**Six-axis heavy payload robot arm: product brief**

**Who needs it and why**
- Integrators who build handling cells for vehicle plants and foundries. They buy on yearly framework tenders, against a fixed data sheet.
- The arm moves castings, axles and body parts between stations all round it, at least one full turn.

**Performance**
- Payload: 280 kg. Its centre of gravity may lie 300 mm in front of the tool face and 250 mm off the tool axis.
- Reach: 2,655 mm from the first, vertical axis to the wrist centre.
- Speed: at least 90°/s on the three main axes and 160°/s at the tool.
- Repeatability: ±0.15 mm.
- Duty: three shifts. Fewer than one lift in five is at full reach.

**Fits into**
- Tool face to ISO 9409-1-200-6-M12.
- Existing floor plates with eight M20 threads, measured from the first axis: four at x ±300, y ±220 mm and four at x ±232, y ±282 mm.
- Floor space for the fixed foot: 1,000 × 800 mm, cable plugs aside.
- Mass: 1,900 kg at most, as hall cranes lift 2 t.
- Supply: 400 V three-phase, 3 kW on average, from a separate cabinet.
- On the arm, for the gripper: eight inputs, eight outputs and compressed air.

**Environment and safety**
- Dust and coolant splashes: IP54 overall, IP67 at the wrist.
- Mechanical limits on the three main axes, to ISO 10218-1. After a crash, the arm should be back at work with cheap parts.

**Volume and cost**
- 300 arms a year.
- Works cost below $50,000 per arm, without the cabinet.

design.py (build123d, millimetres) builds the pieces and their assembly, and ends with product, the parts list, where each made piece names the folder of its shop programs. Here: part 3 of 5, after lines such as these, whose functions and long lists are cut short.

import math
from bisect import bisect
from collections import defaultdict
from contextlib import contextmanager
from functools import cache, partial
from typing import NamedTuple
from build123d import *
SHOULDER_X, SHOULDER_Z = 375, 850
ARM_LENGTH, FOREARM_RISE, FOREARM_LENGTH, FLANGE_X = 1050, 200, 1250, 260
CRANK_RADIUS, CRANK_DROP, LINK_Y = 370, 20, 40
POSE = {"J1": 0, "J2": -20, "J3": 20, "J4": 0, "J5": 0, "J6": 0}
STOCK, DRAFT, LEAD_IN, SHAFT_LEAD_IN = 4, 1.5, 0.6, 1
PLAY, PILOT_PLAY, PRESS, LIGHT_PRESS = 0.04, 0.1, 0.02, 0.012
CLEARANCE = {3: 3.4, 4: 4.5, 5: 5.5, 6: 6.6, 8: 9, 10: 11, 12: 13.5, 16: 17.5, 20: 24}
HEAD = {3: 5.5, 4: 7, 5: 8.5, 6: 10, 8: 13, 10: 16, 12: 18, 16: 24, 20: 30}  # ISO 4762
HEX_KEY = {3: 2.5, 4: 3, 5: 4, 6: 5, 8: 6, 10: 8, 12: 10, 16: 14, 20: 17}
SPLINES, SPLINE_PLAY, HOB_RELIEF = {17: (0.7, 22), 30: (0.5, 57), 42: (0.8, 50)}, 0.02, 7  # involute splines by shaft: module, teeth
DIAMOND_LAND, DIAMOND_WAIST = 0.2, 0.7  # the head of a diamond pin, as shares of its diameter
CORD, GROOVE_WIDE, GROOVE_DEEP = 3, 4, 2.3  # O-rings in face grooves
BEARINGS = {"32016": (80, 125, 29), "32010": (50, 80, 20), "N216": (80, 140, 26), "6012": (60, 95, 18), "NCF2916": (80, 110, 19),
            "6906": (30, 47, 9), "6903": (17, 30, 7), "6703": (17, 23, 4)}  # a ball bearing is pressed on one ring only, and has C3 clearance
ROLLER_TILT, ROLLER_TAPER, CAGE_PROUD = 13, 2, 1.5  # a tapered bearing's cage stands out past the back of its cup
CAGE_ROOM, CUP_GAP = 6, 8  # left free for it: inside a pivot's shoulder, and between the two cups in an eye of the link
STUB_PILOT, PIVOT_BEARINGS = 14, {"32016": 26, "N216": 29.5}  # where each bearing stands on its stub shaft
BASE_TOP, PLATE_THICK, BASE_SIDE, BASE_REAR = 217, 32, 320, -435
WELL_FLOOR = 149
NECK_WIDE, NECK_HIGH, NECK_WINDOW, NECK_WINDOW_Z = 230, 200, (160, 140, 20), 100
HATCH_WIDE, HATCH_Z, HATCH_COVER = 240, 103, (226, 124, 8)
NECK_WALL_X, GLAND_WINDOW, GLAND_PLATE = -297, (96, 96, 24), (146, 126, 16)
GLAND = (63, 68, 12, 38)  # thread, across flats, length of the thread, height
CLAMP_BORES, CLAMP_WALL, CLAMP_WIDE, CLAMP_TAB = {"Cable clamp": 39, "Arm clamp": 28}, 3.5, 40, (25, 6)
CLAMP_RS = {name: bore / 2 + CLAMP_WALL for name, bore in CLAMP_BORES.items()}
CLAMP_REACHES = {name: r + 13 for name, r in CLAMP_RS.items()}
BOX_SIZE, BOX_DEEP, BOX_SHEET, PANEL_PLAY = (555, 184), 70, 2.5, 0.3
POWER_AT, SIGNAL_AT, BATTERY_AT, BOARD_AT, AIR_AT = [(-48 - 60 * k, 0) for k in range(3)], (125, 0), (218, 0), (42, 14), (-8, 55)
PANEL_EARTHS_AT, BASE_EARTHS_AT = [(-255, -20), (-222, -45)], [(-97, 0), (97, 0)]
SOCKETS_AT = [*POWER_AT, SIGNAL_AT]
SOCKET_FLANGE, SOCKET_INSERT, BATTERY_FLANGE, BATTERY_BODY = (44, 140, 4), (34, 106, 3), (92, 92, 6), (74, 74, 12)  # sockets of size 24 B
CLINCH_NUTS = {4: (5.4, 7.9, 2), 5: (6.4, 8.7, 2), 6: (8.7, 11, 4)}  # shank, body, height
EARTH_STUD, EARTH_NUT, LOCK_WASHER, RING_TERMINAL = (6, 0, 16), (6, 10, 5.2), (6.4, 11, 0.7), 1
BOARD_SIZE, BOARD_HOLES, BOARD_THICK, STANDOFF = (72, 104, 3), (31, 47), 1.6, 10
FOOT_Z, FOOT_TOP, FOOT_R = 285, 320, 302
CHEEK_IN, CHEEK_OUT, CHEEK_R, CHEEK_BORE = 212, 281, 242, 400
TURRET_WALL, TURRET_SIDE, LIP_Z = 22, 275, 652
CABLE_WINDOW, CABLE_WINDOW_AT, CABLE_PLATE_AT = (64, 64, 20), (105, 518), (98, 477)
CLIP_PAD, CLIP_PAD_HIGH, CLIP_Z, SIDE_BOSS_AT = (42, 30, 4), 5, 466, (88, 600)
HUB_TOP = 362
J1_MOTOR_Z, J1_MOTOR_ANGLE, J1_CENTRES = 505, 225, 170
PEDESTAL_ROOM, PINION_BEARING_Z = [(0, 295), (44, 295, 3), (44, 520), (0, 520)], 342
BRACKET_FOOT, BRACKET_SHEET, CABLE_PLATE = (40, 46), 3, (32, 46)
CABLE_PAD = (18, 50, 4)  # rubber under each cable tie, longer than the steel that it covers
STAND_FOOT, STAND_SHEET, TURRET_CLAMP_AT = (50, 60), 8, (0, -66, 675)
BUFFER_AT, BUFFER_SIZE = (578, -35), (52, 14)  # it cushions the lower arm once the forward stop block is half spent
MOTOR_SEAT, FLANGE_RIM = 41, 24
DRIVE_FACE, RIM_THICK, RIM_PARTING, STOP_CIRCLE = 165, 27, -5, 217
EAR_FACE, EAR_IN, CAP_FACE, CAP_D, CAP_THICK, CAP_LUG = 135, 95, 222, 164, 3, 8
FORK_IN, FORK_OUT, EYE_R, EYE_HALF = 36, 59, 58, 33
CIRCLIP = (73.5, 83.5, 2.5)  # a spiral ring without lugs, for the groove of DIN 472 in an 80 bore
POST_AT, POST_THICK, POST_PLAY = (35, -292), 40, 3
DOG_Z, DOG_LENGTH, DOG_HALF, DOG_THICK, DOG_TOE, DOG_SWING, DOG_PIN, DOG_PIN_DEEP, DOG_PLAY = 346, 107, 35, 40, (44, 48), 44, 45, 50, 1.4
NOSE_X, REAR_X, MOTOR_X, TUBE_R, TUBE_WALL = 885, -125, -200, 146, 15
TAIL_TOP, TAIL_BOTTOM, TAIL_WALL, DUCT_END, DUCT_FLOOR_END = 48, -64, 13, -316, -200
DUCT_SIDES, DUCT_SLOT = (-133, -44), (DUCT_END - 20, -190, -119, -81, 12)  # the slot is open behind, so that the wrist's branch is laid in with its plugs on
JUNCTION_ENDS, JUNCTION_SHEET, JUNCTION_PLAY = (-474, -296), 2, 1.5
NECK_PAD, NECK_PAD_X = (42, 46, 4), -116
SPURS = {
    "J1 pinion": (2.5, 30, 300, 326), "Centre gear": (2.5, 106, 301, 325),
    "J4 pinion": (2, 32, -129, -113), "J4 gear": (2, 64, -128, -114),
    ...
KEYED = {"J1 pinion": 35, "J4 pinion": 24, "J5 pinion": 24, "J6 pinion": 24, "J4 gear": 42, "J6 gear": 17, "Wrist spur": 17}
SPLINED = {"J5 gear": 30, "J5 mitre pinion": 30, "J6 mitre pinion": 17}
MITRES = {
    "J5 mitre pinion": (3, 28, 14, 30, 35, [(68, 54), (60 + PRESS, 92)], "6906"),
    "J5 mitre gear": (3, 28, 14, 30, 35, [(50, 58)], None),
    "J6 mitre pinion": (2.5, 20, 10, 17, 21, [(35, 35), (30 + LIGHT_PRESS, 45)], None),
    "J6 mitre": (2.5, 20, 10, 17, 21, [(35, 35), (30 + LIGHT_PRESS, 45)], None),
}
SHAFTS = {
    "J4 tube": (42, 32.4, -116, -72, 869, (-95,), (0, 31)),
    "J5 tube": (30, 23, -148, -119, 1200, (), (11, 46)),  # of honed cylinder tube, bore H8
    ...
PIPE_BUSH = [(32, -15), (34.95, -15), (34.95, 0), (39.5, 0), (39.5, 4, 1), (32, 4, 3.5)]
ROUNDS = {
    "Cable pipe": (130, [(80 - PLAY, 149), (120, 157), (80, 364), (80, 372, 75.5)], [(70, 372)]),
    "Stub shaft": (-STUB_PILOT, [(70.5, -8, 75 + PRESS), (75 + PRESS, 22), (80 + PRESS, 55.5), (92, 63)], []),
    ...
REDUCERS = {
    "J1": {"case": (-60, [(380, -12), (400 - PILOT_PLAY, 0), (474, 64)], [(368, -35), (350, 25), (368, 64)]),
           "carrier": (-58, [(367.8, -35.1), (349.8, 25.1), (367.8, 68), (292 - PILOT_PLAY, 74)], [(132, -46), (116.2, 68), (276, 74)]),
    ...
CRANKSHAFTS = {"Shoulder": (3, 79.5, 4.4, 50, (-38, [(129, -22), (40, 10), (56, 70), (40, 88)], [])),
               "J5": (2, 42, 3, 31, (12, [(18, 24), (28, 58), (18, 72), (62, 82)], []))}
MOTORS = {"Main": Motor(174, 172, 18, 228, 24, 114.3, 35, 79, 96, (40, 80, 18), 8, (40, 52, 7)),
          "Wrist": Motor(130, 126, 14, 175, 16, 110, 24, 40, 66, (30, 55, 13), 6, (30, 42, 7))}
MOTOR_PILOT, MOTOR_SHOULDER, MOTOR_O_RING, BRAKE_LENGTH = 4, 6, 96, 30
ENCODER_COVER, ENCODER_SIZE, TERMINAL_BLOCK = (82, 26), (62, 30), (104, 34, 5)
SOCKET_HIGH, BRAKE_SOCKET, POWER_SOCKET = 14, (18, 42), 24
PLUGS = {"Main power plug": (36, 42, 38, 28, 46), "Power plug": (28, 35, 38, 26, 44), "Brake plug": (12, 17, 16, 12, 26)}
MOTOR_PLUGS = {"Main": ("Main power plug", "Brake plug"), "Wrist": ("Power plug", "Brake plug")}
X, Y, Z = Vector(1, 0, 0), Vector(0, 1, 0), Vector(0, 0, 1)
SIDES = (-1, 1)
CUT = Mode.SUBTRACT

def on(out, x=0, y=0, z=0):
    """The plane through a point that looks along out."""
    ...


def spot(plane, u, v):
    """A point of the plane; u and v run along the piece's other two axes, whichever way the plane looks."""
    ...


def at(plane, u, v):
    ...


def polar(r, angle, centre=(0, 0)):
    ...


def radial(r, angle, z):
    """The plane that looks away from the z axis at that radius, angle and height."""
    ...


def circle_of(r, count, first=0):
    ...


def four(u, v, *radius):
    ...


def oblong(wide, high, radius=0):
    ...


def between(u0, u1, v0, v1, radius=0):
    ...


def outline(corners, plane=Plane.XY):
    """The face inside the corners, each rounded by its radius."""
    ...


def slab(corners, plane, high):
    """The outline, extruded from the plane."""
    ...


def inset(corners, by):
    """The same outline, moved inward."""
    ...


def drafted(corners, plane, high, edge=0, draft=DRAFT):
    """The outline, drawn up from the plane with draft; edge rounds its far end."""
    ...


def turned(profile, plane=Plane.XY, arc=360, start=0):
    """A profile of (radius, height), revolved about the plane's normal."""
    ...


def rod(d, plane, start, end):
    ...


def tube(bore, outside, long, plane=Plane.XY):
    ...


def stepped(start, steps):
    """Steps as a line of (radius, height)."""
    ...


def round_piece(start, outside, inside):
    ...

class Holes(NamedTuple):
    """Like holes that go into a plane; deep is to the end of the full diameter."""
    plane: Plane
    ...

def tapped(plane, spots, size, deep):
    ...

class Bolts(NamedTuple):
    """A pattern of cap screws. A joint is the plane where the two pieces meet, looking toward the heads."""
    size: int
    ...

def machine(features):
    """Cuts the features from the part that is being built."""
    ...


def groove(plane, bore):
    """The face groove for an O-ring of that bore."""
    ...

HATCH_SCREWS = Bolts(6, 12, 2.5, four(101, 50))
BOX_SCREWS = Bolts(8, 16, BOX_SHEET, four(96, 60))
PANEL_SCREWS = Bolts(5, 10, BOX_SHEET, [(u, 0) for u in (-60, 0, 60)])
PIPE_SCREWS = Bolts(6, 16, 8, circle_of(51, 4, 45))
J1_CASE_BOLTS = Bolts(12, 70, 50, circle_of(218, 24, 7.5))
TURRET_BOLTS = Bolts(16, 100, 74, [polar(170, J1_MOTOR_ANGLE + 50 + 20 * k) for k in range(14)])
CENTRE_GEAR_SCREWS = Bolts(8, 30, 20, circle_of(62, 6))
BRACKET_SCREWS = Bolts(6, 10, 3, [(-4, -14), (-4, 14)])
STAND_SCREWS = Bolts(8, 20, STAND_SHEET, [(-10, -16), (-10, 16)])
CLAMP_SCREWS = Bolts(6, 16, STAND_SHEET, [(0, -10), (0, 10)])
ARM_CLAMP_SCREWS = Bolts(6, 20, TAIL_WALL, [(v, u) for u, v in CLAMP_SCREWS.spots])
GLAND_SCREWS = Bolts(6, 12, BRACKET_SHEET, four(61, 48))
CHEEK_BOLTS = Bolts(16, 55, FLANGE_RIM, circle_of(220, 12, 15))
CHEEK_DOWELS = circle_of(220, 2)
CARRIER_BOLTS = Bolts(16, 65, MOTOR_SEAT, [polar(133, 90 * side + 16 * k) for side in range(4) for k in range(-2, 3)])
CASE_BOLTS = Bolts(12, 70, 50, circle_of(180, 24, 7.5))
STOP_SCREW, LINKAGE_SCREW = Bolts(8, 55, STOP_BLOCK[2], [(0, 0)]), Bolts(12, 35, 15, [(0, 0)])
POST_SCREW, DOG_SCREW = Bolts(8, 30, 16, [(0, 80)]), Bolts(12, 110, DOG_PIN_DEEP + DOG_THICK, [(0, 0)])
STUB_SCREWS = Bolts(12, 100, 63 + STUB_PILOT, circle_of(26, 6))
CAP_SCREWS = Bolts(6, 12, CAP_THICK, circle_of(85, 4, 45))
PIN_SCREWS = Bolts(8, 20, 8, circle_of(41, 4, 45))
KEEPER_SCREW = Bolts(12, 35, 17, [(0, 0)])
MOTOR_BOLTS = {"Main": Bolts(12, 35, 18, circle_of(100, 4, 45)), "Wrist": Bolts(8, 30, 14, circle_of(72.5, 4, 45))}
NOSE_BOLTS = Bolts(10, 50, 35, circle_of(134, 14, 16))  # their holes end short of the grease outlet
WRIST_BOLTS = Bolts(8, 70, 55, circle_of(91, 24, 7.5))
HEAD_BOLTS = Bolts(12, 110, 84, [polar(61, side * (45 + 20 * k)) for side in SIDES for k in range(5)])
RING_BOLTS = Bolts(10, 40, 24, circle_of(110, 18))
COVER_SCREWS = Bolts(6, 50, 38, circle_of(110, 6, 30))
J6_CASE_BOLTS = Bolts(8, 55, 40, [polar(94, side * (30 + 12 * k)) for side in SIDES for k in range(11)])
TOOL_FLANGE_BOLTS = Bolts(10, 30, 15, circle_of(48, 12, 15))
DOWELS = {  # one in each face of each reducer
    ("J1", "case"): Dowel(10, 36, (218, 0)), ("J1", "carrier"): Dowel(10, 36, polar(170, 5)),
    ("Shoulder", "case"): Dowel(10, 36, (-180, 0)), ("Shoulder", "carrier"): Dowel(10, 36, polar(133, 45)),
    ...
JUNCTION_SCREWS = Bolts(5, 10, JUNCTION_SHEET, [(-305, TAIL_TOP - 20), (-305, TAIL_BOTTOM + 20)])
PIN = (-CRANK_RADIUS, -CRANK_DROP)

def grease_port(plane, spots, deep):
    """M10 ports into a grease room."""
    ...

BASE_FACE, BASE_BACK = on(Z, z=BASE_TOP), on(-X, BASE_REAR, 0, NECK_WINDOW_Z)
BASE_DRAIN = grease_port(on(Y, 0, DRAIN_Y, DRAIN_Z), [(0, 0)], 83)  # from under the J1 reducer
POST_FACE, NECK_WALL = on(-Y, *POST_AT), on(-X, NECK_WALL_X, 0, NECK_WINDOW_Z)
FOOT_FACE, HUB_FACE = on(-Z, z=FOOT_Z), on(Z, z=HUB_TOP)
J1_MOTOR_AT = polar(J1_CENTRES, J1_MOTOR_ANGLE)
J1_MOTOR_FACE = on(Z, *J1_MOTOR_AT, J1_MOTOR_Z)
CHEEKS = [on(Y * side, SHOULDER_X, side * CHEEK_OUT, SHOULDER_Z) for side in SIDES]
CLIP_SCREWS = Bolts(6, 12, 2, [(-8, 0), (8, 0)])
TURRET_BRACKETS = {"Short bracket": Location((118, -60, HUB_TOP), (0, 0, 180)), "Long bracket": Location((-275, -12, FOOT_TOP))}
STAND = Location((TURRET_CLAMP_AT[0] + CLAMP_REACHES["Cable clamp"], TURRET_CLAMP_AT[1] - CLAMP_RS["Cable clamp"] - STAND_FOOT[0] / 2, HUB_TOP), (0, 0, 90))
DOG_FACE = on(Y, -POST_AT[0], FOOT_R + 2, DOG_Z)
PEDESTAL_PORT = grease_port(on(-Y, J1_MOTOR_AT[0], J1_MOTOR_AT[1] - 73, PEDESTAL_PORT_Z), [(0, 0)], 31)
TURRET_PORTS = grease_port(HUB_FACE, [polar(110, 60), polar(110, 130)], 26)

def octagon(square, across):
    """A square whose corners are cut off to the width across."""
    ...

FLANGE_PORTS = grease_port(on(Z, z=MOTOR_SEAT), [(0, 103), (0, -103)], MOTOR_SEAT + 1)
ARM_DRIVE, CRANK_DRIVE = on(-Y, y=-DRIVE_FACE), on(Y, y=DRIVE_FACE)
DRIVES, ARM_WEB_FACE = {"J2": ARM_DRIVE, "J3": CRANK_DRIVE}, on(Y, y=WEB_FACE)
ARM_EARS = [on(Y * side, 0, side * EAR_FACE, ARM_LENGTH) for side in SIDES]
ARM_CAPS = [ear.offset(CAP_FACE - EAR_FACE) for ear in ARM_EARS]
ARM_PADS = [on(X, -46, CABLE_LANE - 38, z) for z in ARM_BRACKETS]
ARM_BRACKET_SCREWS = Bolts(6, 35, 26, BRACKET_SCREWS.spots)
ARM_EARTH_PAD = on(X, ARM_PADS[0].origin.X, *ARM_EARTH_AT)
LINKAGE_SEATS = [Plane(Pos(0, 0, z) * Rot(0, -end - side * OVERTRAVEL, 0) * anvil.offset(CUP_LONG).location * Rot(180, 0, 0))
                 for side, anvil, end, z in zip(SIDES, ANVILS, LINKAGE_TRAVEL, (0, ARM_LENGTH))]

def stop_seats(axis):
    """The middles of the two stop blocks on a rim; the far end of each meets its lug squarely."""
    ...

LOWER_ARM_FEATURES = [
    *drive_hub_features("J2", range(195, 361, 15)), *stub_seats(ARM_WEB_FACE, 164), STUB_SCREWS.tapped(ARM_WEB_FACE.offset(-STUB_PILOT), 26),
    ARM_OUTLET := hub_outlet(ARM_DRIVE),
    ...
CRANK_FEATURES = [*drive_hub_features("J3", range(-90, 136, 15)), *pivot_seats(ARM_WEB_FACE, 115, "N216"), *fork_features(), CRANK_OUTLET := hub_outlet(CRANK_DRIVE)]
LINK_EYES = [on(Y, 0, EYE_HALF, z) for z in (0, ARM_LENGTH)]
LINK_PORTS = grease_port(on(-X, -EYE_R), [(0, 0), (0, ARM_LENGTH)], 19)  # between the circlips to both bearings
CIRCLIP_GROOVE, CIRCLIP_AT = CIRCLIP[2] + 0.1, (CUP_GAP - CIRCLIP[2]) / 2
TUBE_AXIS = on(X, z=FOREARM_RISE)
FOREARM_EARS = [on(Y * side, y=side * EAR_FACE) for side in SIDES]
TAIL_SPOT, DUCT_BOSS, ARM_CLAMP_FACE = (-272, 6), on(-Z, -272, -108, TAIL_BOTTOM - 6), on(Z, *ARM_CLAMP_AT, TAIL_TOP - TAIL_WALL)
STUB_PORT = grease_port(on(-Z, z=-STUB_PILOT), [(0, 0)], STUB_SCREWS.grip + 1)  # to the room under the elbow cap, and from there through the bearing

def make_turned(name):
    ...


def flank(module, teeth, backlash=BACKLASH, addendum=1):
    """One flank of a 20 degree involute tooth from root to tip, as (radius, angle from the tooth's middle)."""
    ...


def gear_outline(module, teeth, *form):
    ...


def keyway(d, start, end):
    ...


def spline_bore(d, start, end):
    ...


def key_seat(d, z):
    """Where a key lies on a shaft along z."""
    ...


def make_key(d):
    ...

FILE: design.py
def make_gear(name):
    module, teeth, start, end = SPURS[name]
    with BuildPart() as part:
        add(make_turned(name))
        extrude(Face(Wire.make_circle(module * teeth), [gear_outline(module, teeth)]).moved(Pos(0, 0, start)), end - start, Z, mode=CUT)
        if name in KEYED:
            add(keyway(KEYED[name], ROUNDS[name][0], ROUNDS[name][1][-1][1]), mode=CUT)
        if name in SPLINED:
            add(spline_bore(SPLINED[name], ROUNDS[name][0], ROUNDS[name][1][-1][1]), mode=CUT)
    return part.part


def shaft_end(name, side):
    """An end of a shaft as (radius, length from its face): the lead-in, or a spline, the relief for its hob and a 30 degree cone."""
    d, *_, splines = SHAFTS[name]
    long = splines[side > 0]
    if not long:
        return [(d / 2 - SHAFT_LEAD_IN, 0), (d / 2, SHAFT_LEAD_IN)]
    module, teeth = SPLINES[d]
    tip, neck = module * (teeth / 2 + 1), module * (teeth / 2 - 1.5)
    return [(tip - SHAFT_LEAD_IN, 0), (tip, SHAFT_LEAD_IN), (tip, long - 3 * module), (neck, long), (neck, long + HOB_RELIEF),
            (d / 2, long + HOB_RELIEF + (d / 2 - neck) / math.tan(math.radians(30)))]


def shaft_fits(name):
    """The press fit and the sliding fit of a shaft, as (diameter, start, end)."""
    d, _, start, change, end, *_ = SHAFTS[name]
    first, last = start + shaft_end(name, -1)[-1][1], end - shaft_end(name, 1)[-1][1]
    return [(size, a, b) for size, a, b in ((d + (PRESS if d > 30 else LIGHT_PRESS), first, min(change, last)), (d - PRESS, change, last)) if b > a]


def shaft_splines(name):
    _, _, start, _, end, _, (rear, front) = SHAFTS[name]
    return [(a, b) for a, b in ((start, start + rear), (end - front, end)) if b > a]


def make_shaft(name):
    d, bore, start, _, end, keys, _ = SHAFTS[name]
    rear, front = ([(r, face - side * z) for r, z in shaft_end(name, side)[:-1]] for side, face in zip(SIDES, (start, end)))
    with BuildPart() as part:
        with BuildSketch(Plane.XZ):
            Polygon((bore / 2, start), *rear, *[(size / 2, z) for size, *ends in shaft_fits(name) for z in ends], *front[::-1], (bore / 2, end), align=None)
        revolve(axis=Axis.Z)
        for a, b in shaft_splines(name):
            extrude(Face(Wire.make_circle(d), [gear_outline(*SPLINES[d], SPLINE_PLAY)]).moved(Pos(0, 0, a)), b - a, Z, mode=CUT)
        for z in keys:
            add(key_seat(d, z).location * make_key(d), mode=CUT)
    return part.part


# ================================================================ sheet metal
class Sheet(NamedTuple):
    """A plate of outside size (x, y) with flanges folded up at the sides {direction: height}; the bend radius is the thickness."""
    thick: float
    size: tuple
    flanges: dict
    holes: list = []
    windows: list = []  # (place, (wide, high, corner radius))

    def reach(self, side):
        """How far the flat middle reaches toward a side."""
        return self.size[side // 90 % 2] / 2 - 2 * self.thick * (side % 360 in self.flanges)

    def wing(self, side):
        """How far a flange grows toward its neighbour at that side, to close the corner."""
        return (self.thick - 0.2) * (side % 360 in self.flanges)


def tie_holes(high, angle=0):
    """Two holes in a bracket's leg for a cable tie."""
    return Holes(on(X, BRACKET_FOOT[0] / 2, 0, high), circle_of(14, 2, angle), 8, BRACKET_SHEET + 1)


def clinch_holes(screws, plane=on(-Z)):
    return Holes(plane, screws.spots, CLINCH_NUTS[screws.size][0], BRACKET_SHEET + 1)


SOCKET_SCREWS, BATTERY_SCREWS = Bolts(4, 10, 5, four(16, 65)), Bolts(4, 10, 5, four(40, 40))
BOARD_SCREWS = Bolts(3, 6, BOARD_THICK, four(*BOARD_HOLES))
STAND_HEAD = on(-X, STAND_FOOT[0] / 2, 0, TURRET_CLAMP_AT[2] - HUB_TOP)
BOX_ENDS = [on(X * side, side * BOX_SIZE[0] / 2, 0, 30) for side in SIDES]
JUNCTION_SIZE = (JUNCTION_ENDS[1] - JUNCTION_ENDS[0], TAIL_TOP - TAIL_BOTTOM + 2 * (JUNCTION_SHEET + JUNCTION_PLAY))
JUNCTION_DEEP = DUCT_SIDES[1] - DUCT_SIDES[0] + JUNCTION_SHEET + JUNCTION_PLAY
JUNCTION = on(Y, sum(JUNCTION_ENDS) / 2, DUCT_SIDES[0] - JUNCTION_SHEET, (TAIL_TOP + TAIL_BOTTOM) / 2)
JUNCTION_BACK = on(-X, -JUNCTION_SIZE[0] / 2, 0, JUNCTION_DEEP / 2)
USER_SOCKET_AT, USER_AIR_AT, SOCKET_PLATE_SCREWS = (-18, 0), (26, 0), Bolts(4, 10, JUNCTION_SHEET, four(45, 28))
SHEETS = {
    "Connector box": Sheet(BOX_SHEET, BOX_SIZE, {0: BOX_DEEP - 3, 180: BOX_DEEP - 3, 90: BOX_DEEP, 270: BOX_DEEP},
                           [*BOX_SCREWS.clear(on(Z)), Holes(on(-Z), BASE_EARTHS_AT, CLEARANCE[6], 4), *[clinch_holes(PANEL_SCREWS, end) for end in BOX_ENDS]],
                           [((0, 0), NECK_WINDOW)]),
    "Connector panel": Sheet(BOX_SHEET, (BOX_SIZE[0] + 2 * (BOX_SHEET + PANEL_PLAY), BOX_SIZE[1]), {0: BOX_DEEP - 6, 180: BOX_DEEP - 6},
                             [*[h for side in SIDES for h in PANEL_SCREWS.clear(on(X * side, side * (BOX_SIZE[0] / 2 + PANEL_PLAY), 0, BOX_DEEP + BOX_SHEET - 30))],
                              *[clinch_holes(SOCKET_SCREWS, on(-Z, *place)) for place in SOCKETS_AT], clinch_holes(BATTERY_SCREWS, on(-Z, *BATTERY_AT)),
                              Holes(on(-Z, *BOARD_AT), BOARD_SCREWS.spots, 4.2, 4), Holes(on(-Z), [AIR_AT], 16.4, 4),
                              Holes(on(-Z), PANEL_EARTHS_AT, EARTH_STUD[0], 4)],
                             [*[(place, (35, 108, 3)) for place in SOCKETS_AT], (BATTERY_AT, (75, 75, 12))]),
    "Hatch cover": Sheet(BOX_SHEET, HATCH_COVER, {}, HATCH_SCREWS.clear(on(Z))),
    "Short bracket": Sheet(BRACKET_SHEET, BRACKET_FOOT, {0: 110}, [*BRACKET_SCREWS.clear(on(Z)), tie_holes(98)]),
    "Long bracket": Sheet(BRACKET_SHEET, BRACKET_FOOT, {0: 260}, [*BRACKET_SCREWS.clear(on(Z)), tie_holes(248)]),
    "Cable stand": Sheet(STAND_SHEET, STAND_FOOT, {0: TURRET_CLAMP_AT[2] + CLAMP_WIDE / 2 + 3 - HUB_TOP}, [*STAND_SCREWS.clear(on(Z)), *CLAMP_SCREWS.clear(STAND_HEAD)]),
    "Arm bracket": Sheet(BRACKET_SHEET, BRACKET_FOOT, {0: 110}, [clinch_holes(BRACKET_SCREWS), tie_holes(86, 90)]),
    "Cable plate": Sheet(CLIP_SCREWS.grip, CABLE_PLATE, {90: 40}, CLIP_SCREWS.clear(on(Z, y=CLIP_Z - CABLE_PLATE_AT[1]))),  # its shelf reaches in through the window
    "Junction box": Sheet(JUNCTION_SHEET, JUNCTION_SIZE, {180: JUNCTION_DEEP, 90: JUNCTION_DEEP, 270: JUNCTION_DEEP},
                          [Holes(on(-Z), [(x - JUNCTION.origin.X, z - JUNCTION.origin.Z) for x, z in JUNCTION_SCREWS.spots], CLEARANCE[5], 3),
                           Holes(JUNCTION_BACK, [USER_SOCKET_AT], 44, 3, kind="flat"), Holes(JUNCTION_BACK, [USER_AIR_AT], 30, 3, kind="flat"),
                           clinch_holes(SOCKET_PLATE_SCREWS, JUNCTION_BACK)]),
    "Socket plate": Sheet(JUNCTION_SHEET, (104, 70, 4), {},
                          [*SOCKET_PLATE_SCREWS.clear(on(Z)), Holes(on(-Z), [USER_SOCKET_AT], 25.4, 3), Holes(on(-Z), [USER_AIR_AT], 16.4, 3)]),
    "Gland plate": Sheet(BRACKET_SHEET, GLAND_PLATE, {}, [*GLAND_SCREWS.clear(on(Z)), Holes(on(-Z), [(0, 0)], GLAND[0] + 0.4, 4)]),
    "Junction box side": Sheet(JUNCTION_SHEET, (*JUNCTION_SIZE, 2), {}),
    "Cable pad": Sheet(CABLE_PAD[2], (*CABLE_PAD[:2], 2), {}),
    "Neck pad": Sheet(NECK_PAD[2], (*NECK_PAD[:2], 3), {}),
}


def make_sheet(name):
    sheet = SHEETS[name]
    t = sheet.thick
    with BuildPart() as part:
        extrude(outline(between(-sheet.reach(180), sheet.reach(0), -sheet.reach(270), sheet.reach(90), *sheet.size[2:])), t, Z)
        for side, high in sheet.flanges.items():
            edge, right, left = sheet.reach(side), -sheet.reach(side + 270), sheet.reach(side + 90)
            bend = turned(between(t, 2 * t, right, left), on(Y, edge, 0, 2 * t), 90)
            leg = slab(between(right, left, 2 * t, high), on(X, edge + t), t)
            wings = slab(between(right - sheet.wing(side + 270), left + sheet.wing(side + 90), 3 * t, high), on(X, edge + t), t)
            add([Rot(0, 0, side) * solid for solid in (bend, leg, wings)])
        for place, size in sheet.windows:
            extrude(outline(oblong(*size), on(Z, *place)), t, Z, mode=CUT)
        if sheet.holes:
            machine(sheet.holes)
    return part.part


def make_elbow_cap():
    with BuildPart() as part:
        with BuildSketch():
            Circle(CAP_D / 2)
            with Locations(*CAP_SCREWS.spots):
                Circle(CAP_LUG)
                Circle(CLEARANCE[CAP_SCREWS.size] / 2, mode=CUT)
        extrude(amount=CAP_THICK)
    return part.part


def make_encoder_board():
    with BuildPart() as part:
        with BuildSketch():
            RectangleRounded(*BOARD_SIZE)
            with Locations(*BOARD_SCREWS.spots):
                Circle(1.6, mode=CUT)
        extrude(amount=BOARD_THICK)
    return part.part


# ================================================================ the members of these families
def make_cable_pipe():
    return make_turned("Cable pipe")


def make_stub_shaft():
    return make_turned("Stub shaft")


def make_link_pin():
    return make_turned("Link pin")


def make_pin_keeper():
    return make_turned("Pin keeper")


def make_link_shim():
    return make_turned("Link shim")


def make_linkage_stop():
    return make_turned("Linkage stop")


def make_dog_pin():
    return make_turned("Dog pin")


def make_neck_spacer():
    return make_turned("Neck spacer")


def make_seal_plate():
    return make_turned("Seal plate")


def make_mitre_cartridge():
    return make_turned("Mitre cartridge")


def make_tool_flange():
    return make_turned("Tool flange")


def make_j1_pinion():
    return make_gear("J1 pinion")


def make_centre_gear():
    return make_gear("Centre gear")


def make_j4_pinion():
    return make_gear("J4 pinion")


def make_j5_pinion():
    return make_gear("J5 pinion")


def make_j6_pinion():
    return make_gear("J6 pinion")


def make_j4_gear():
    return make_gear("J4 gear")


def make_j5_gear():
    return make_gear("J5 gear")


def make_j6_gear():
    return make_gear("J6 gear")


def make_wrist_spur():
    return make_gear("Wrist spur")


def make_j4_tube():
    return make_shaft("J4 tube")


def make_j5_tube():
    return make_shaft("J5 tube")


def make_j6_shaft():
    return make_shaft("J6 shaft")


def make_cross_shaft():
    return make_shaft("Cross shaft")


def make_idler_shaft():
    return make_shaft("Idler shaft")


def make_connector_box():
    return make_sheet("Connector box")


def make_connector_panel():
    return make_sheet("Connector panel")


def make_hatch_cover():
    return make_sheet("Hatch cover")


def make_short_bracket():
    return make_sheet("Short bracket")


def make_long_bracket():
    return make_sheet("Long bracket")


def make_cable_stand():
    return make_sheet("Cable stand")


def make_arm_bracket():
    return make_sheet("Arm bracket")


def make_cable_plate():
    return make_sheet("Cable plate")


def make_junction_box():
    return make_sheet("Junction box")


def make_junction_box_side():
    return make_sheet("Junction box side")


def make_socket_plate():
    return make_sheet("Socket plate")


def make_gland_plate():
    return make_sheet("Gland plate")


def make_cable_pad():
    return make_sheet("Cable pad")


def make_neck_pad():
    return make_sheet("Neck pad")


# ================================================================ bought drives
# Each reducer part's holes, and its O-rings as (face, bore)
J4_INLET = grease_port(radial(TUBE_R, 260, 22), [(0, 0)], 49)
REDUCER_HOLES = {
    ("J1", "case"): J1_CASE_BOLTS.clear(on(Z), 14), ("J1", "carrier"): [TURRET_BOLTS.tapped(on(Z, z=FOOT_Z - BASE_TOP))],
    ("J1", "input"): [CENTRE_GEAR_SCREWS.tapped(on(Z, z=88))],
    ("Shoulder", "case"): CASE_BOLTS.clear(on(Z)), ("Shoulder", "carrier"): [CARRIER_BOLTS.tapped(on(Z, z=CHEEK_OUT - DRIVE_FACE))],
    ("J4", "case"): [*NOSE_BOLTS.clear(on(Z)), J4_INLET], ("J4", "carrier"): [WRIST_BOLTS.tapped(on(Z, z=72))],
    ("J5", "case"): [*RING_BOLTS.clear(on(Z, z=24), 11), COVER_SCREWS.tapped(on(Z, z=59))], ("J5", "carrier"): HEAD_BOLTS.clear(on(Z)),
    ("J6", "case"): J6_CASE_BOLTS.clear(on(Z)), ("J6", "carrier"): [TOOL_FLANGE_BOLTS.tapped(on(Z, z=51))],
}
REDUCER_RINGS = {
    ("J1", "case"): [(on(-Z), 405)], ("J1", "carrier"): [(on(Z, z=68), 300)],
    ("Shoulder", "case"): [(on(-Z), 326)], ("Shoulder", "carrier"): [(on(Z, z=116), 230)],
    ("J4", "case"): [(on(-Z), 244)], ("J4", "carrier"): [(on(Z, z=72), 164)],
    ("J5", "case"): [(on(-Z, z=24), 198)], ("J5", "carrier"): [(on(-Z), MOTOR_O_RING)], ("J6", "case"): [(on(-Z), 164)],
}
JOINT_FACES = {**{part: rings[0][0] for part, rings in REDUCER_RINGS.items()}, ("J6", "carrier"): on(Z, z=51)}
INPUT_BORES, INPUT_KEYS = {"Shoulder": (keyway, 35, 76, 151), "J4": (spline_bore, 42, -45, -15)}, {"J5": (30, -9.5), "J6": (17, -20)}

def make_reducer(size, member):
    with BuildPart() as part:
        add(round_piece(*REDUCERS[size][member]))
        for face, bore in REDUCER_RINGS.get((size, member), []):
            add(groove(face, bore), mode=CUT)
        if (size, member) in REDUCER_HOLES:
            machine(REDUCER_HOLES[size, member])
        if (size, member) in DOWELS:
            machine([DOWELS[size, member].hole(JOINT_FACES[size, member])])
        if member == "carrier" and size in CRANKSHAFTS:
            count, circle, _, _, (start, steps, _) = CRANKSHAFTS[size]
            with PolarLocations(circle, count):
                for (d, end), begin in zip(steps, [start] + [step[1] for step in steps]):
                    add(rod(d + (4 if d > circle else 0.2), Plane.XY, begin - 0.1, end + (4 if d > circle else 0.1)), mode=CUT)
        if member == "input" and size in INPUT_BORES:
            form, *sizes = INPUT_BORES[size]
            add(form(*sizes), mode=CUT)
        if member == "input" and size in INPUT_KEYS:
            add(key_seat(*INPUT_KEYS[size]).location * make_key(INPUT_KEYS[size][0]))
    return part.part


def make_crankshaft(size):
    with BuildPart() as part:
        add(round_piece(*CRANKSHAFTS[size][-1]))
    return part.part


def motor_layout(motor):
    """Where the front bearing, the stator, the rear bearing and the brake begin."""
    wide = motor.bearing[2]
    return 4, wide + 8, motor.length - BRAKE_LENGTH - wide - 3, motor.length - BRAKE_LENGTH


def motor_sockets(size):
    """The mouths of the power, brake and encoder sockets."""
    motor, (power, brake) = MOTORS[size], MOTOR_PLUGS[size]
    side = -motor.square / 2 - SOCKET_HIGH
    return {power: on(-Y, 0, side, motor.length - POWER_SOCKET), brake: on(-Y, BRAKE_SOCKET[0], side, BRAKE_SOCKET[1]),
            "encoder": on(-Y, 0, -ENCODER_COVER[0] / 2 - 6, motor.length + motor.cap + ENCODER_COVER[1] / 2)}


def make_motor_frame(size):
    motor = MOTORS[size]
    front, stator, rear, brake = motor_layout(motor)
    bore, seat, wide = motor.bearing
    with BuildPart() as part:
        extrude(outline(octagon(motor.square, motor.square * 4 / 3)), motor.flange, Z)
        extrude(outline([(*corner, 6) for corner in octagon(motor.square - 1, motor.across)]), motor.length, Z)
        add(round_piece(-MOTOR_PILOT, [(motor.pilot - PLAY, 1)], []))
        for plug in MOTOR_PLUGS[size]:
            mouth, (d, nut, *_) = motor_sockets(size)[plug], PLUGS[plug]
            add([rod(d, mouth, -SOCKET_HIGH, 0), slab(oblong(nut, nut, 3), mouth.offset(-SOCKET_HIGH - 1), 5)])
        room = [(motor.seal[1], -MOTOR_PILOT, front), (seat, front, rear + wide), (motor.across - 14, stator, rear - 3), (bore + 8, rear, brake), (motor.across - 24, brake, motor.length)]
        add([groove(on(-Z, z=-MOTOR_PILOT), MOTOR_O_RING), *[rod(d, Plane.XY, start, end) for d, start, end in room]], mode=CUT)
        machine(MOTOR_BOLTS[size].clear(on(Z)))
    return part.part


def make_motor_stator(size):
    motor = MOTORS[size]
    _, start, rear, _ = motor_layout(motor)
    coils = motor.across - 26
    with BuildPart() as part:
        add(round_piece(start + 2, [(coils, start + 18), (motor.across - 14, rear - 21), (coils, rear - 5)], [(motor.rotor + 1.6, rear - 5)]))
    return part.part


def rotor_end_hole(size):
    return tapped(on(-Z, z=-MOTORS[size].shaft_length), [(0, 0)], MOTORS[size].end_screw, 18)


def make_motor_rotor(size):
    motor = MOTORS[size]
    front, stator, rear, brake = motor_layout(motor)
    journal, _, wide = motor.bearing
    steps = [(motor.shaft - PRESS, -MOTOR_SHOULDER), (journal, front + wide), (journal + 6, stator + 18), (motor.rotor, rear - 21),
             (journal + 6, rear), (journal, brake), (25, motor.length - 1), (10, motor.length + 14)]
    with BuildPart() as part:
        add(round_piece(-motor.shaft_length, steps, []))
        add(key_seat(motor.shaft, -(motor.shaft_length + MOTOR_SHOULDER) / 2).location * make_key(motor.shaft))
        machine([rotor_end_hole(size)])
    return part.part


def make_ring(bore, outside, wide):
    with BuildPart() as part:
        with BuildSketch():
            Circle(outside / 2)
            Circle(bore / 2, mode=CUT)
        extrude(amount=wide)
    return part.part


def make_encoder():
    with BuildPart() as part:
        add(round_piece(0, [ENCODER_SIZE], [(10.1, 15), (0, ENCODER_SIZE[1])]))
    return part.part


def make_motor_cap(size):
    motor = MOTORS[size]
    back, (across, high) = on(Z, z=motor.length + motor.cap), ENCODER_COVER
    with BuildPart() as part:
        add(drafted([(*corner, 6) for corner in octagon(motor.square, motor.across + 1)], on(Z, z=motor.length), motor.cap, 4))
        add(drafted([(*corner, 6) for corner in octagon(across, across + 4)], back, high, 4))
        if size == "Main":
            add(drafted(oblong(*TERMINAL_BLOCK), on(Z, 0, 12 - motor.square / 2, motor.length), motor.cap, 3))
        add([rod(13, at(back, *s), 0, 10) for s in circle_of(across / 2 + 6, 4, 45)])
        add(rod(16, motor_sockets(size)["encoder"], -9, 0))
        seats = [at(back.offset(-4), *s) for s in circle_of(motor.across / 2 - 4, 4, 67.5)]
        add([rod(9, seat, 0, 4) for seat in seats], mode=CUT)
        add([seat.location * make_screw(4, 6) for seat in seats + [at(back.offset(10), *s) for s in circle_of(across / 2 + 6, 4, 45)]])
        add([rod(motor.across - 24, back, -motor.cap, -4), rod(across - 10, back, -5, high - 3)], mode=CUT)
    return part.part


def make_plug(name):
    """An angled circular plug on its socket's mouth; the cable leaves along x."""
    d, nut, high, outlet, long = PLUGS[name]
    with BuildPart() as part:
        add(turned([(d / 2, -9), (nut / 2, -9), (nut / 2, 5, 1), (outlet / 2 + 1, 6), (outlet / 2 + 1, high + outlet / 2 + 3, outlet / 3), (0, high + outlet / 2 + 3), (0, 0), (d / 2, 0)]))
        add([rod(outlet - 3, on(X, z=high), 0, long), rod(outlet, on(X, z=high), long * 0.6, long - 2)])
    return part.part


def make_mitre(name):
    """A straight mitre gear whose apex is the origin, bought hardened and ground."""
    module, teeth, face, bore, front, hub, bearing = MITRES[name]
    cone = module * teeth / math.sqrt(2)
    toe, along, out = 1 - face / cone, (X + Z).normalized(), (X - Z).normalized()
    root = along * cone - out * 1.25 * module
    sides = [[along * cone + out * (u - cone) + Y * v for u, v in (polar(r, side * a) for r, a in flank(module, teeth * math.sqrt(2))[-3:])] for side in SIDES]
    feet = [run[0] - out for run in sides]
    lines = [*zip((run[0] for run in sides), feet), feet, [run[-1] for run in sides]]
    ends = [Wire([Edge.make_three_point_arc(*(p * size for p in run)) for run in sides] + [Edge.make_line(a * size, b * size) for a, b in lines]) for size in (toe, 1)]
    r = SPLINES[bore][0] * (SPLINES[bore][1] - 2) / 2 if name in SPLINED else bore / 2
    seat, funnel = [(r, front)], bore / 2 + SHAFT_LEAD_IN - r
    if bearing:
        _, outside, wide = BEARINGS[bearing]
        seat = [(r, front + wide + 3), *stepped(front, [(outside + PRESS, front + wide), (outside - 6, front + wide + 3)])[::-1]]
    with BuildPart() as part:
        add(turned([((root.X + root.Z) * toe - front, front), (root.X * toe, root.Z * toe), (root.X, root.Z), (root.X - 4, root.Z + 4),
                    *stepped(root.Z + 4, hub), (r + funnel, hub[-1][1]), (r, hub[-1][1] - funnel), *seat]))
        tooth = Solid.make_loft(ends, ruled=True)
        add([Rot(0, 0, 360 * k / teeth) * tooth for k in range(teeth)])
        add((spline_bore if name in SPLINED else keyway)(bore, front, hub[-1][1]), mode=CUT)
    return part.part


# ================================================================ standard parts
def rolling(name):
    """Where a bearing's first ball or roller lies, its diameter, and a roller's half section."""
    bore, outside, wide = BEARINGS[name]
    rollers, tapered = not name.startswith("6"), name.startswith("3")
    d, half = (outside - bore) * (0.22 if rollers else 0.28), wide * 0.32
    flare = half * math.tan(math.radians(ROLLER_TAPER)) * tapered
    return Pos((bore + outside) / 4, 0, wide / 2) * Rot(0, ROLLER_TILT * tapered, 0), d, [(d / 2 - flare, -half), (d / 2 + flare, half)] * rollers


def land(name, offset, flare=0, ends=None):
    """A line beside the balls or rollers, from face to face of the bearing or between two heights."""
    middle, slope = rolling(name)[0].position, math.radians((ROLLER_TILT + flare) * name.startswith("3"))
    return [(middle.X + offset / math.cos(slope) + (z - middle.Z) * math.tan(slope), z) for z in ends or (0, 2 * middle.Z)]


def make_bearing(name, member):
    bore, outside, wide = BEARINGS[name]
    place, d, roller = rolling(name)
    corner = min(LEAD_IN, (outside - bore) / 20)
    with BuildPart() as part:
        if member == "cage":
            ends = -CAGE_PROUD if name.startswith("3") else 0.1 * wide, 0.9 * wide
            add(turned(land(name, 0.1 * d, ends=ends) + land(name, -0.1 * d, ends=ends)[::-1]))
            one = turned([(0, roller[0][1]), *roller, (0, roller[1][1])]) if roller else Solid.make_sphere(d / 2)
            with PolarLocations(0, int(place.position.X / d * (5 if roller else 3))):
                add(place * one)
        else:
            if member == "inner":
                add(turned([(bore / 2, 0, corner), *land(name, -0.3 * d), (bore / 2, wide, corner)]))
            else:
                add(turned([(outside / 2, 0, corner), *(land(name, d / 2 + PRESS, ROLLER_TAPER) if roller else land(name, 0.3 * d)), (outside / 2, wide, corner)]))
            if not roller:
                add(Solid.make_torus(place.position.X, d / 2 + PRESS, on(Z, z=wide / 2)), mode=CUT)
            elif member == "inner":
                revolve(place * outline(inset(roller + [(-r, z) for r, z in roller[::-1]], -PRESS), on(-Y)), Axis.Z, mode=CUT)
    return part.part


def make_seal(bore, outside, wide):
    r, rim = bore / 2, outside / 2
    with BuildPart() as part:
        add(turned([(r + 1, 0), (rim, 0), (rim, wide), (rim - 2, wide), (rim - 2, 2), (r + 3, 2), (r + 3, wide - 1), (r, wide - 1), (r, wide - 3)]))
    return part.part


def make_o_ring(bore):
    with BuildPart() as part:
        Torus((bore + CORD) / 2, CORD / 2)
    return part.part


def make_circlip():
    with BuildPart() as part:
        add(turned(between(CIRCLIP[0] / 2, CIRCLIP[1] / 2, -CIRCLIP[2] / 2, CIRCLIP[2] / 2), arc=335))
    return part.part


def make_screw(size, length):
    head = HEAD[size] / 2
    with BuildPart() as part:
        add(turned([(0, -length), (size / 2 - 0.5, -length), (size / 2, 0.5 - length), (size / 2, 0), (head, 0), (head, size * 0.9), (head - size * 0.1, size), (0, size)]))
        with BuildSketch(Plane.XY.offset(size)):
            RegularPolygon(HEX_KEY[size] / 2, 6, major_radius=False)
        extrude(amount=-size * 0.55, mode=CUT)
    return part.part


def make_screw_plug():
    with BuildPart() as part:
        add(round_piece(-10, [(10, 0)], []))
        with BuildSketch():
            RegularPolygon(2.5, 6, major_radius=False)
        extrude(amount=-4, mode=CUT)
    return part.part


def make_grease_nipple():
    with BuildPart() as part:
        add(round_piece(-7, [(10, 0)], []))
        with BuildSketch():
            RegularPolygon(5.5, 6, major_radius=False)
        extrude(amount=3)
        add(turned([(0, 0.5), (1, 0.5), (4, 3), (0, 3)]), mode=CUT)
    return part.part


def clamp_nuts(name):
    return tapped(on(-Y, CLAMP_REACHES[name], -CLAMP_RS[name]), CLAMP_SCREWS.spots, CLAMP_SCREWS.size, CLAMP_TAB[1])


def make_clamp(name):
    with BuildPart() as part:
        with BuildSketch():
            Circle(CLAMP_RS[name])
            with Locations((0, -CLAMP_RS[name])):
                Rectangle(CLAMP_RS[name] + CLAMP_TAB[0], CLAMP_TAB[1], align=(Align.MIN, Align.MIN))
            Circle(CLAMP_BORES[name] / 2, mode=CUT)
        extrude(amount=CLAMP_WIDE / 2, both=True)
        machine([clamp_nuts(name)])
    return part.part


def make_cable_gland():
    d, across, long, high = GLAND
    with BuildPart() as part:
        add(turned([(0, -long), (d / 2, -long), (d / 2, high, 8), (0, high)]))
        for z, thick in ((0, 7), (14, 14)):
            with BuildSketch(Plane.XY.offset(z)):
                RegularPolygon(across / 2, 6, major_radius=False)
            extrude(amount=thick)
        add(rod(CLAMP_BORES["Cable clamp"], Plane.XY, -long, high), mode=CUT)
    return part.part


def make_pin(d, start, end):
    with BuildPart() as part:
        add(round_piece(start, [(d, end)], []))
    return part.part


def make_diamond_pin(d, length):
    """A dowel whose head is relieved to two lands: it locates along y, and gives room along x."""
    shank = length / 2 - 1
    relief = [(DIAMOND_LAND * d / 2, -d / 2), (d, -d / 2), (d, d / 2), (DIAMOND_LAND * d / 2, d / 2), (DIAMOND_WAIST * d / 2, 0)]
    with BuildPart() as part:
        add(round_piece(0, [(d + PRESS, shank - 1), (d + PRESS, shank, d - PLAY), (d - PLAY, length)], []))
        with PolarLocations(0, 2):
            add(slab(relief, on(Z, z=shank), length), mode=CUT)
    return part.part


def make_clinch_nut(size):
    shank, body, high = CLINCH_NUTS[size]
    with BuildPart() as part:
        add([tube(size, shank, 0.9, on(Z, z=-0.9)), tube(size, body, high)])
    return part.part


def make_pipe_bush():
    with BuildPart() as part:
        add(turned(PIPE_BUSH))
    return part.part


def make_buffer():
    d, high = BUFFER_SIZE
    with BuildPart() as part:
        add(turned([(0, -12), (5, -12), (5, 0), (d / 2, 0), (d / 2, high, 3), (0, high)]))
    return part.part


def make_panel_unit(flange, body, proud, deep):
    """A socket or battery case, flanged onto a panel at z = 0."""
    with BuildPart() as part:
        extrude(outline(oblong(*flange)), 5, Z)
        extrude(outline(oblong(*body), on(Z, z=-deep)), deep + proud, Z)
        extrude(outline(inset(oblong(*body), 3), on(Z, z=proud)), proud / 2, -Z, mode=CUT)
        machine((SOCKET_SCREWS if flange == SOCKET_FLANGE else BATTERY_SCREWS).clear(on(Z)))
    return part.part


def make_bulkhead(d):
    """A round socket or air coupling, through a panel at z = 0."""
    with BuildPart() as part:
        add(round_piece(-14, [(d, 0), (d + 7, 4), (d - 2, 18)], [(0, 6), (d - 7, 18)]))
    return part.part


def make_nut(d, across, high):
    with BuildPart() as part:
        with BuildSketch():
            RegularPolygon(across / 2, 6, major_radius=False)
            Circle(d / 2, mode=CUT)
        extrude(amount=high)
    return part.part


# ================================================================ where everything goes, in the order of assembly
WORLD = Location()
TURRET = Rot(0, 0, POSE["J1"])
SHOULDER = TURRET * Pos(SHOULDER_X, 0, SHOULDER_Z)
ARM, CRANK = SHOULDER * Rot(0, POSE["J2"], 0), SHOULDER * Rot(0, -POSE["J3"], 0)
LINK = CRANK * Pos(PIN[0], LINK_Y, PIN[1]) * Rot(0, POSE["J2"] + POSE["J3"], 0)
FOREARM = ARM * Pos(0, 0, ARM_LENGTH) * Rot(0, -POSE["J2"] - POSE["J3"], 0)
WRIST = FOREARM * Pos(FOREARM_LENGTH, 0, FOREARM_RISE) * Rot(POSE["J4"], 0, 0)
YOKE = WRIST * Rot(0, -POSE["J5"], 0)
FLIP = Rot(180, 0, 0)
PLACES, BODIES, JOINS, STEPS, CRANKSHAFT_SITES, TIES = defaultdict(list), defaultdict(list), [], [[]], {}, {}


def site(frame, plane):
    return frame * plane.location


def up(height):
    return Pos(0, 0, height)


def turn(angle):
    return Rot(0, 0, angle)


def point(frame, *xyz):
    return [round(v, 3) for v in (frame * Pos(*xyz or (0, 0, 0))).position]


def heading(frame, way=Z):
    return [round(v, 6) for v in (frame * Pos(Vector(way).normalized())).position - frame.position]


def copy(piece, body, place, **joins):
    """One more copy of a piece, on a body; press=, glue= or weld= names the copy that it is joined to."""
    PLACES[piece].append(place)
    name = f"{piece}-{len(PLACES[piece])}"
    BODIES[body].append(name)
    JOINS.extend([name, other, kind] for kind, other in joins.items())
    return name


def put(copies, frame, travel, way=Z):
    STEPS[-1].append({"put": copies, "from": heading(frame, way * math.copysign(1, travel)), "travel": abs(travel)})
    return copies


def by_way_of(frame, *moves):
    """What was put last comes by these straight moves, given from its place outward."""
    STEPS[-1][-1] = {"put": STEPS[-1][-1]["put"], "path": [[v * move.length for v in heading(frame, move)] for move in moves]}


def fit(piece, body, place, travel, way=Z, **joins):
    """A copy that comes along its own axis."""
    return put([copy(piece, body, place, **joins)], place, travel, way)[0]


@contextmanager
def bench(name, frame, travel, way=Z):
    """What is built aside and then put in as one."""
    STEPS.append([])
    yield
    steps = STEPS.pop()
    STEPS[-1].append({"group": name, "steps": steps})
    put(["@" + name], frame, travel, way)


def bolt(bolts, body, frame, joint=on(Z)):
    heads = [site(frame, at(joint.offset(bolts.grip), *s)) for s in bolts.spots]
    return put([copy(f"Screw M{bolts.size}x{bolts.length}", body, head) for head in heads], heads[0], bolts.length + 2)


def plug_ports(ports, body, frame):
    places = [site(frame, at(ports.plane, *s)) for s in ports.spots]
    put([copy("Screw plug", body, place) for place in places], places[0], 14)


def dowels(piece, spots, body, frame, face, deep, host, centre=(0, 0)):
    """A diamond pin turns its relief toward the pilot or the round dowel that stands at the centre."""
    places = [site(frame, Plane(spot(face.offset(-deep), *s), x_dir=spot(face, *s) - spot(face, *centre), z_dir=face.z_dir)) for s in spots]
    put([copy(piece, body, place, press=host) for place in places], places[0], 45)


def clock(size, member, body, frame, face, host):
    """The pin that clocks a part of a reducer, pressed into a face of the host."""
    d, length, where = DOWELS[size, member]
    dowels(f"Diamond pin {d}x{length}", [where], body, frame, face, length / 2, host)


def clinch_nuts(screws, body, face, host):
    put([copy(f"Clinch nut M{screws.size}", body, face * Pos(*s), press=host) for s in screws.spots], face, 10)


def bearing(name, place, travel, outer=(), inner=(), cage=None, glued=None):
    """outer and inner: each ring's body, and the copy that it is pressed to, if any; glued names a ring that takes retaining compound instead.
    A roller bearing that comes apart is fitted a ring at a time."""
    members = {"outer": outer, "cage": cage or inner[:1], "inner": inner}  # a cage runs at about half its inner ring's speed
    put([copy(f"Bearing {name} {member}", ring[0], place, **{"glue" if member == glued else "press": host for host in ring[1:]})
         for member, ring in members.items() if ring], place, travel)


def o_ring(bore, body, face):
    fit(f"O-ring {bore}", body, face * up(-GROOVE_DEEP / 2), 100)


def reducer(size, place, *bodies, angle=0, axis=None):
    """A reducer whose case, carrier and input turn with these bodies; the last of them stands at the angle."""
    members = dict(zip(REDUCERS[size], bodies))
    names = [copy(f"{size} reducer {member}", body, place * turn(angle * (body == bodies[-1]))) for member, body in members.items()]
    if size in CRANKSHAFTS:
        count, circle, *_ = CRANKSHAFTS[size]
        for k, s in enumerate(circle_of(circle, count), 1):
            body, where = f"{axis} crankshaft {k}", PLACES[f"{size} reducer carrier"][-1] * Pos(*s)
            names.append(copy(f"{size} reducer crankshaft", body, where))
            CRANKSHAFT_SITES[body] = axis, size, members["carrier"], where, names[-1], names[0]
    put(names, place, 50)
    for member, body in members.items():
        for face, bore in REDUCER_RINGS.get((size, member), []):
            o_ring(bore, body, site(place, face))


def meshed(gear, angle, other, toward):
    """The angle at which the other gear, which lies toward that direction, meshes with this one."""
    teeth, other_teeth = SPURS[gear][1], SPURS[other][1]
    return toward + 180 + (180 + (toward - angle) * teeth) / other_teeth


def ratio(follower, driver):
    return -SPURS[driver][1] / SPURS[follower][1]


def shares(shaft):
    """The nested shafts couple the wrist's axes: these turn with earlier axes too, and the controller adds the shares up."""
    return [f"{shaft} with {axis}" for axis in {"J5 rotor": ["J4"], "J6 rotor": ["J4", "J5"], "J6 shaft": ["J5"]}.get(shaft, [])]


MOTOR_SITES, MOTOR_COPIES = {}, {}


def motor(axis, size, body, place, pinion=None):
    """A motor with its pinion at that place, or else the reducer's input gear, keyed on and held by an end screw."""
    sizes, rotor = MOTORS[size], f"{axis} rotor"
    front, _, rear, brake = motor_layout(sizes)
    shaft = Location(place.position, (pinion * (FLIP if size == "Wrist" else WORLD)).orientation) if pinion else place
    with bench(f"{axis} motor", place, 230 if size == "Main" else 100):
        MOTOR_SITES[axis], MOTOR_COPIES[axis] = place, put([
            copy(f"{size} motor frame", body, place), copy(f"{size} motor stator", body, place), copy(f"{size} motor rotor", rotor, shaft),
            *[copy(f"{size} motor bearing", runner, place * up(z)) for z, runner in zip((front, rear), (*shares(rotor), body, body))],
            copy(f"{size} motor seal", body, site(place, on(-Z, z=sizes.seal[2] - MOTOR_PILOT))),
            copy(f"{size} motor brake", body, place * up(brake)), copy(f"{size} motor encoder", body, place * up(sizes.length)), copy(f"{size} motor cap", body, place)], place, 50)
        o_ring(MOTOR_O_RING, body, site(place, on(-Z, z=-MOTOR_PILOT)))
        end = site(shaft, on(-Z, z=-sizes.shaft_length - 2))
        if pinion:
            if axis == "J1":  # its long pinion has a bearing of its own beside the teeth, which floats in the pedestal
                with bench("J1 pinion", end, 90):
                    bearing("6012", pinion * up(PINION_BEARING_Z), 170, (body,), (rotor, fit("J1 pinion", rotor, pinion, 50)))
            else:
                put([copy(f"{axis} pinion", rotor, pinion)], end, 90)
            fit(f"{size} end washer", rotor, end, 140)
            bolt(Bolts(sizes.end_screw, 20, 3, [(0, 0)]), rotor, end)
        else:
            fit("Shoulder reducer input", rotor, place * up(DRIVE_FACE - CHEEK_OUT - MOTOR_SEAT), -90)
            bolt(Bolts(sizes.end_screw, 60, 46, [(0, 0)]), rotor, end)
    bolt(MOTOR_BOLTS[size], body, place)


def pivot(name, ear, body, host):
    """The seal and the outer ring, pressed to their shoulders."""
    fit("Pivot seal", body, ear * up(9), 130, press=host)
    bearing(name, ear * up(PIVOT_BEARINGS[name]), 110, outer=(body, host))


def stub_shaft(name, ear, body, host):
    """The inner ring is pressed to the stub's collar on the bench, and comes in with it."""
    with bench(f"stub shaft {len(PLACES['Stub shaft']) + 1}", ear, 140):
        stub = fit("Stub shaft", body, ear, 50, press=host)
        if name == "32016":
            fit("Pivot shim", body, ear * up(PIVOT_BEARINGS[name] + BEARINGS[name][2]), -80)
        bearing(name, ear * up(PIVOT_BEARINGS[name]), -80, inner=(body, stub))
    bolt(STUB_SCREWS, body, ear * up(-STUB_PILOT))


def cable_pad(tie, body, face, host):
    """The rubber that a cable tie draws its bundle onto; the bundle runs along the face's y."""
    TIES[tie] = face * up(CABLE_PAD[2]), fit("Cable pad", body, face, 10, glue=host)


def bracket_leg(name, place, angle=0):
    """The face between the tie holes of a bracket."""
    return site(place, SHEETS[name].holes[-1].plane) * turn(angle)


def earth_stud(piece, body, face, travel=35):
    """A stud in a casting, locked by a nut on a serrated washer. Gives the place of its ring terminal, under a second nut."""
    terminal = face * up(LOCK_WASHER[2] + EARTH_NUT[2])
    fit(piece, body, face * up(18), travel)
    fit("Lock washer", body, face, 20)
    fit("Earth nut", body, terminal * up(-EARTH_NUT[2]), 20)
    fit("Earth nut", body, terminal * up(RING_TERMINAL), 20)  # it comes off again for the ring terminal
    return terminal


# Gear housing, gear cover, mitre cartridges, elbow caps and gland plate close on a bead of flange sealant, which is no piece here
# ---- base and J1
fit("Base", "base", WORLD, 300)
fit("Stop post", "base", site(WORLD, POST_FACE.offset(-POST_THICK)), 220, Y)
bolt(POST_SCREW, "base", WORLD, POST_FACE)
o_ring(80, "base", up(WELL_FLOOR))
with bench("cable pipe", WORLD, 120):
    fit("Cable pipe", "base", WORLD, 120)
    fit("Pipe bush", "base", up(ROUNDS["Cable pipe"][0]) * FLIP, 20, glue="Cable pipe-1")
bolt(PIPE_SCREWS, "base", up(WELL_FLOOR))
clock("J1", "case", "base", WORLD, BASE_FACE, "Base-1")
with bench("J1 reducer", WORLD, 260):
    reducer("J1", up(BASE_TOP), "base", "turret", "centre gear")
bolt(J1_CASE_BOLTS, "base", WORLD, BASE_FACE)
fit("Centre gear", "centre gear", TURRET, 100)
bolt(CENTRE_GEAR_SCREWS, "centre gear", TURRET * up(305))
with bench("turret", TURRET, 150):
    fit("Turret", "turret", TURRET, 100)
    fit("Large seal", "turret", site(TURRET, on(-Z, z=352)), 90, press="Turret-1")
    clock("J1", "carrier", "turret", TURRET, FOOT_FACE, "Turret-1")
bolt(TURRET_BOLTS, "turret", TURRET * up(FOOT_Z))
fit("Pipe bush", "base", up(ROUNDS["Cable pipe"][1][-1][1]), 20, glue="Cable pipe-1")
for ports in (TURRET_PORTS, PEDESTAL_PORT):
    plug_ports(ports, "turret", TURRET)
plug_ports(BASE_DRAIN, "base", WORLD)
DOG = site(TURRET, DOG_FACE) * turn(180)
with bench("stop dog", DOG, 70):
    fit("Dog pin", "turret", DOG, 30)
    fit("Stop dog", "stop dog", DOG * up(DOG_PLAY / 2), -100)
bolt(DOG_SCREW, "turret", DOG * up(-DOG_PIN_DEEP))
for tie, (bracket, where) in zip(("hub", "J1"), TURRET_BRACKETS.items()):
    cable_pad(tie, "turret", bracket_leg(bracket, TURRET * where), fit(bracket, "turret", TURRET * where, 60))
    bolt(BRACKET_SCREWS, "turret", TURRET * where)
fit("Buffer", "turret", TURRET * Pos(*BUFFER_AT, LIP_Z), 30)
motor("J1", "Main", "turret", site(TURRET, J1_MOTOR_FACE) * turn(J1_MOTOR_ANGLE),
      TURRET * Pos(*J1_MOTOR_AT, 0) * turn(meshed("Centre gear", 0, "J1 pinion", J1_MOTOR_ANGLE)))

# ---- lower arm, crank, J2 and J3
with bench("lower arm", ARM, 560):
    fit("Lower arm", "lower arm", ARM, 100)
    for k, pad in enumerate(ARM_PADS, 1):
        with bench(f"arm bracket {k}", ARM, 10):
            bracket = fit("Arm bracket", "lower arm", site(ARM, pad), 10)
            clinch_nuts(BRACKET_SCREWS, "lower arm", site(ARM, pad) * up(BRACKET_SHEET), bracket)
            cable_pad(f"arm {k}", "lower arm", bracket_leg("Arm bracket", site(ARM, pad), 90), bracket)
        by_way_of(ARM, X * 10, Y * 50, Z * (ARM_LENGTH + 150 - pad.origin.Z))
        bolt(ARM_BRACKET_SCREWS, "lower arm", ARM, on(-X, *pad.origin))
    for seat in LINKAGE_SEATS:
        fit("Linkage stop", "lower arm", site(ARM, seat), 90)
        bolt(LINKAGE_SCREW, "lower arm", ARM, seat)
    ARM_EARTH = earth_stud("Arm earth stud", "lower arm", site(ARM, ARM_EARTH_PAD), -50)
    for ear in ARM_EARS:
        pivot("32016", site(ARM, ear), "lower arm", "Lower arm-1")
    fit("Crank", "crank", CRANK, -350, X)
    pivot("N216", site(ARM, ARM_WEB_FACE), "crank", "Crank-1")  # it floats endwise: each reducer alone locates its link
    stub_shaft("N216", site(ARM, ARM_WEB_FACE), "lower arm", "Lower arm-1")
    for axis, body, frame, outlet, host in (("J2", "lower arm", ARM, ARM_OUTLET, "Lower arm-1"), ("J3", "crank", CRANK, CRANK_OUTLET, "Crank-1")):
        plug_ports(outlet, body, frame)
        clock("Shoulder", "case", body, frame, DRIVES[axis], host)
        for seat in stop_seats(axis):
            fit("Stop block", body, site(frame, seat), 40)
            bolt(STOP_SCREW, body, frame, seat)
for axis, link, hub, cheek in zip(("J2", "J3"), ("lower arm", "crank"), (site(ARM, ARM_DRIVE), site(CRANK, CRANK_DRIVE)), CHEEKS):
    outside = site(TURRET, cheek) * turn(180 * (axis == "J3"))
    with bench(f"{axis} reducer", hub, 200):
        reducer("Shoulder", hub, link, "turret", angle=POSE[axis] + 180 * (axis == "J3"), axis=axis)
        clock("Shoulder", "carrier", "turret", outside, on(Z), f"Shoulder reducer carrier-{len(PLACES['Shoulder reducer carrier'])}")
    bolt(CASE_BOLTS, link, hub)
    dowels("Diamond pin 10x36", CHEEK_DOWELS, "turret", TURRET, cheek, 17, "Turret-1")
    fit("Shoulder flange", "turret", outside, 60)
    bolt(CHEEK_BOLTS, "turret", outside)
    bolt(CARRIER_BOLTS, "turret", outside)
    plug_ports(FLANGE_PORTS, "turret", outside)
    motor(axis, "Main", "turret", outside * up(MOTOR_SEAT))

# ---- forearm and link
fit("Forearm", "forearm", FOREARM, 220)
for ear, cap in zip(FOREARM_EARS, ARM_CAPS):
    stub_shaft("32016", site(FOREARM, ear), "forearm", "Forearm-1")
    fit("Grease nipple", "forearm", site(site(FOREARM, ear), STUB_PORT.plane), 40)
    fit("Elbow cap", "lower arm", site(ARM, cap), 20)
    bolt(CAP_SCREWS, "lower arm", ARM, cap)
EYES = [site(LINK, eye.offset(-EYE_HALF)) for eye in LINK_EYES]
with bench("link", LINK, -160, X):
    fit("Link", "link", LINK, 100)
    for k, (eye, fork) in enumerate(zip(EYES, ("crank", "forearm")), 1):
        fit("Grease nipple", "link", site(LINK, at(LINK_PORTS.plane, *LINK_PORTS.spots[k - 1])), 12)
        for half in (eye, eye * FLIP):
            fit("Circlip", "link", half * up(CIRCLIP_AT), 50)
            bearing("32010", half * up(CUP_GAP / 2), 50, ("link", "Link-1"), (fork, f"Link pin-{k}"))
            fit("Small seal", "link", half * up(EYE_HALF - 0.5) * FLIP, -20, press="Link-1")
            if half is eye:  # the keeper's screw clamps the cones on the shim, which sets their preload
                fit("Link shim", fork, eye, -50)
for frame, fork in ((CRANK, "crank"), (FOREARM, "forearm")):
    eye = site(frame, at(on(Y, y=LINK_Y), *PIN))
    fit("Pin keeper", fork, eye, -45)  # it backs the cones while a draw bolt pulls the pin through them
    fit("Link pin", fork, eye, 115)
    bolt(PIN_SCREWS, fork, eye * up(FORK_OUT))
    bolt(KEEPER_SCREW, fork, eye, on(-Z, z=-50))
with bench("cable stand", TURRET, 500):
    fit("Cable stand", "turret", TURRET * STAND, 60)
    fit("Cable clamp", "turret", TURRET * Pos(*TURRET_CLAMP_AT), 20, Y)
    bolt(CLAMP_SCREWS, "turret", TURRET * STAND, STAND_HEAD)
bolt(STAND_SCREWS, "turret", TURRET * STAND)
by_way_of(TURRET, Z * 800)
fit("Arm clamp", "forearm", site(FOREARM, Plane(ARM_CLAMP_FACE.origin + Y * CLAMP_REACHES["Arm clamp"] - Z * CLAMP_RS["Arm clamp"], x_dir=-Y, z_dir=X)), 110, Y)
bolt(ARM_CLAMP_SCREWS, "forearm", FOREARM, ARM_CLAMP_FACE)

# ---- the three nested shafts, the J4 reducer and the wrist's motors
SPINDLE = site(FOREARM, TUBE_AXIS)
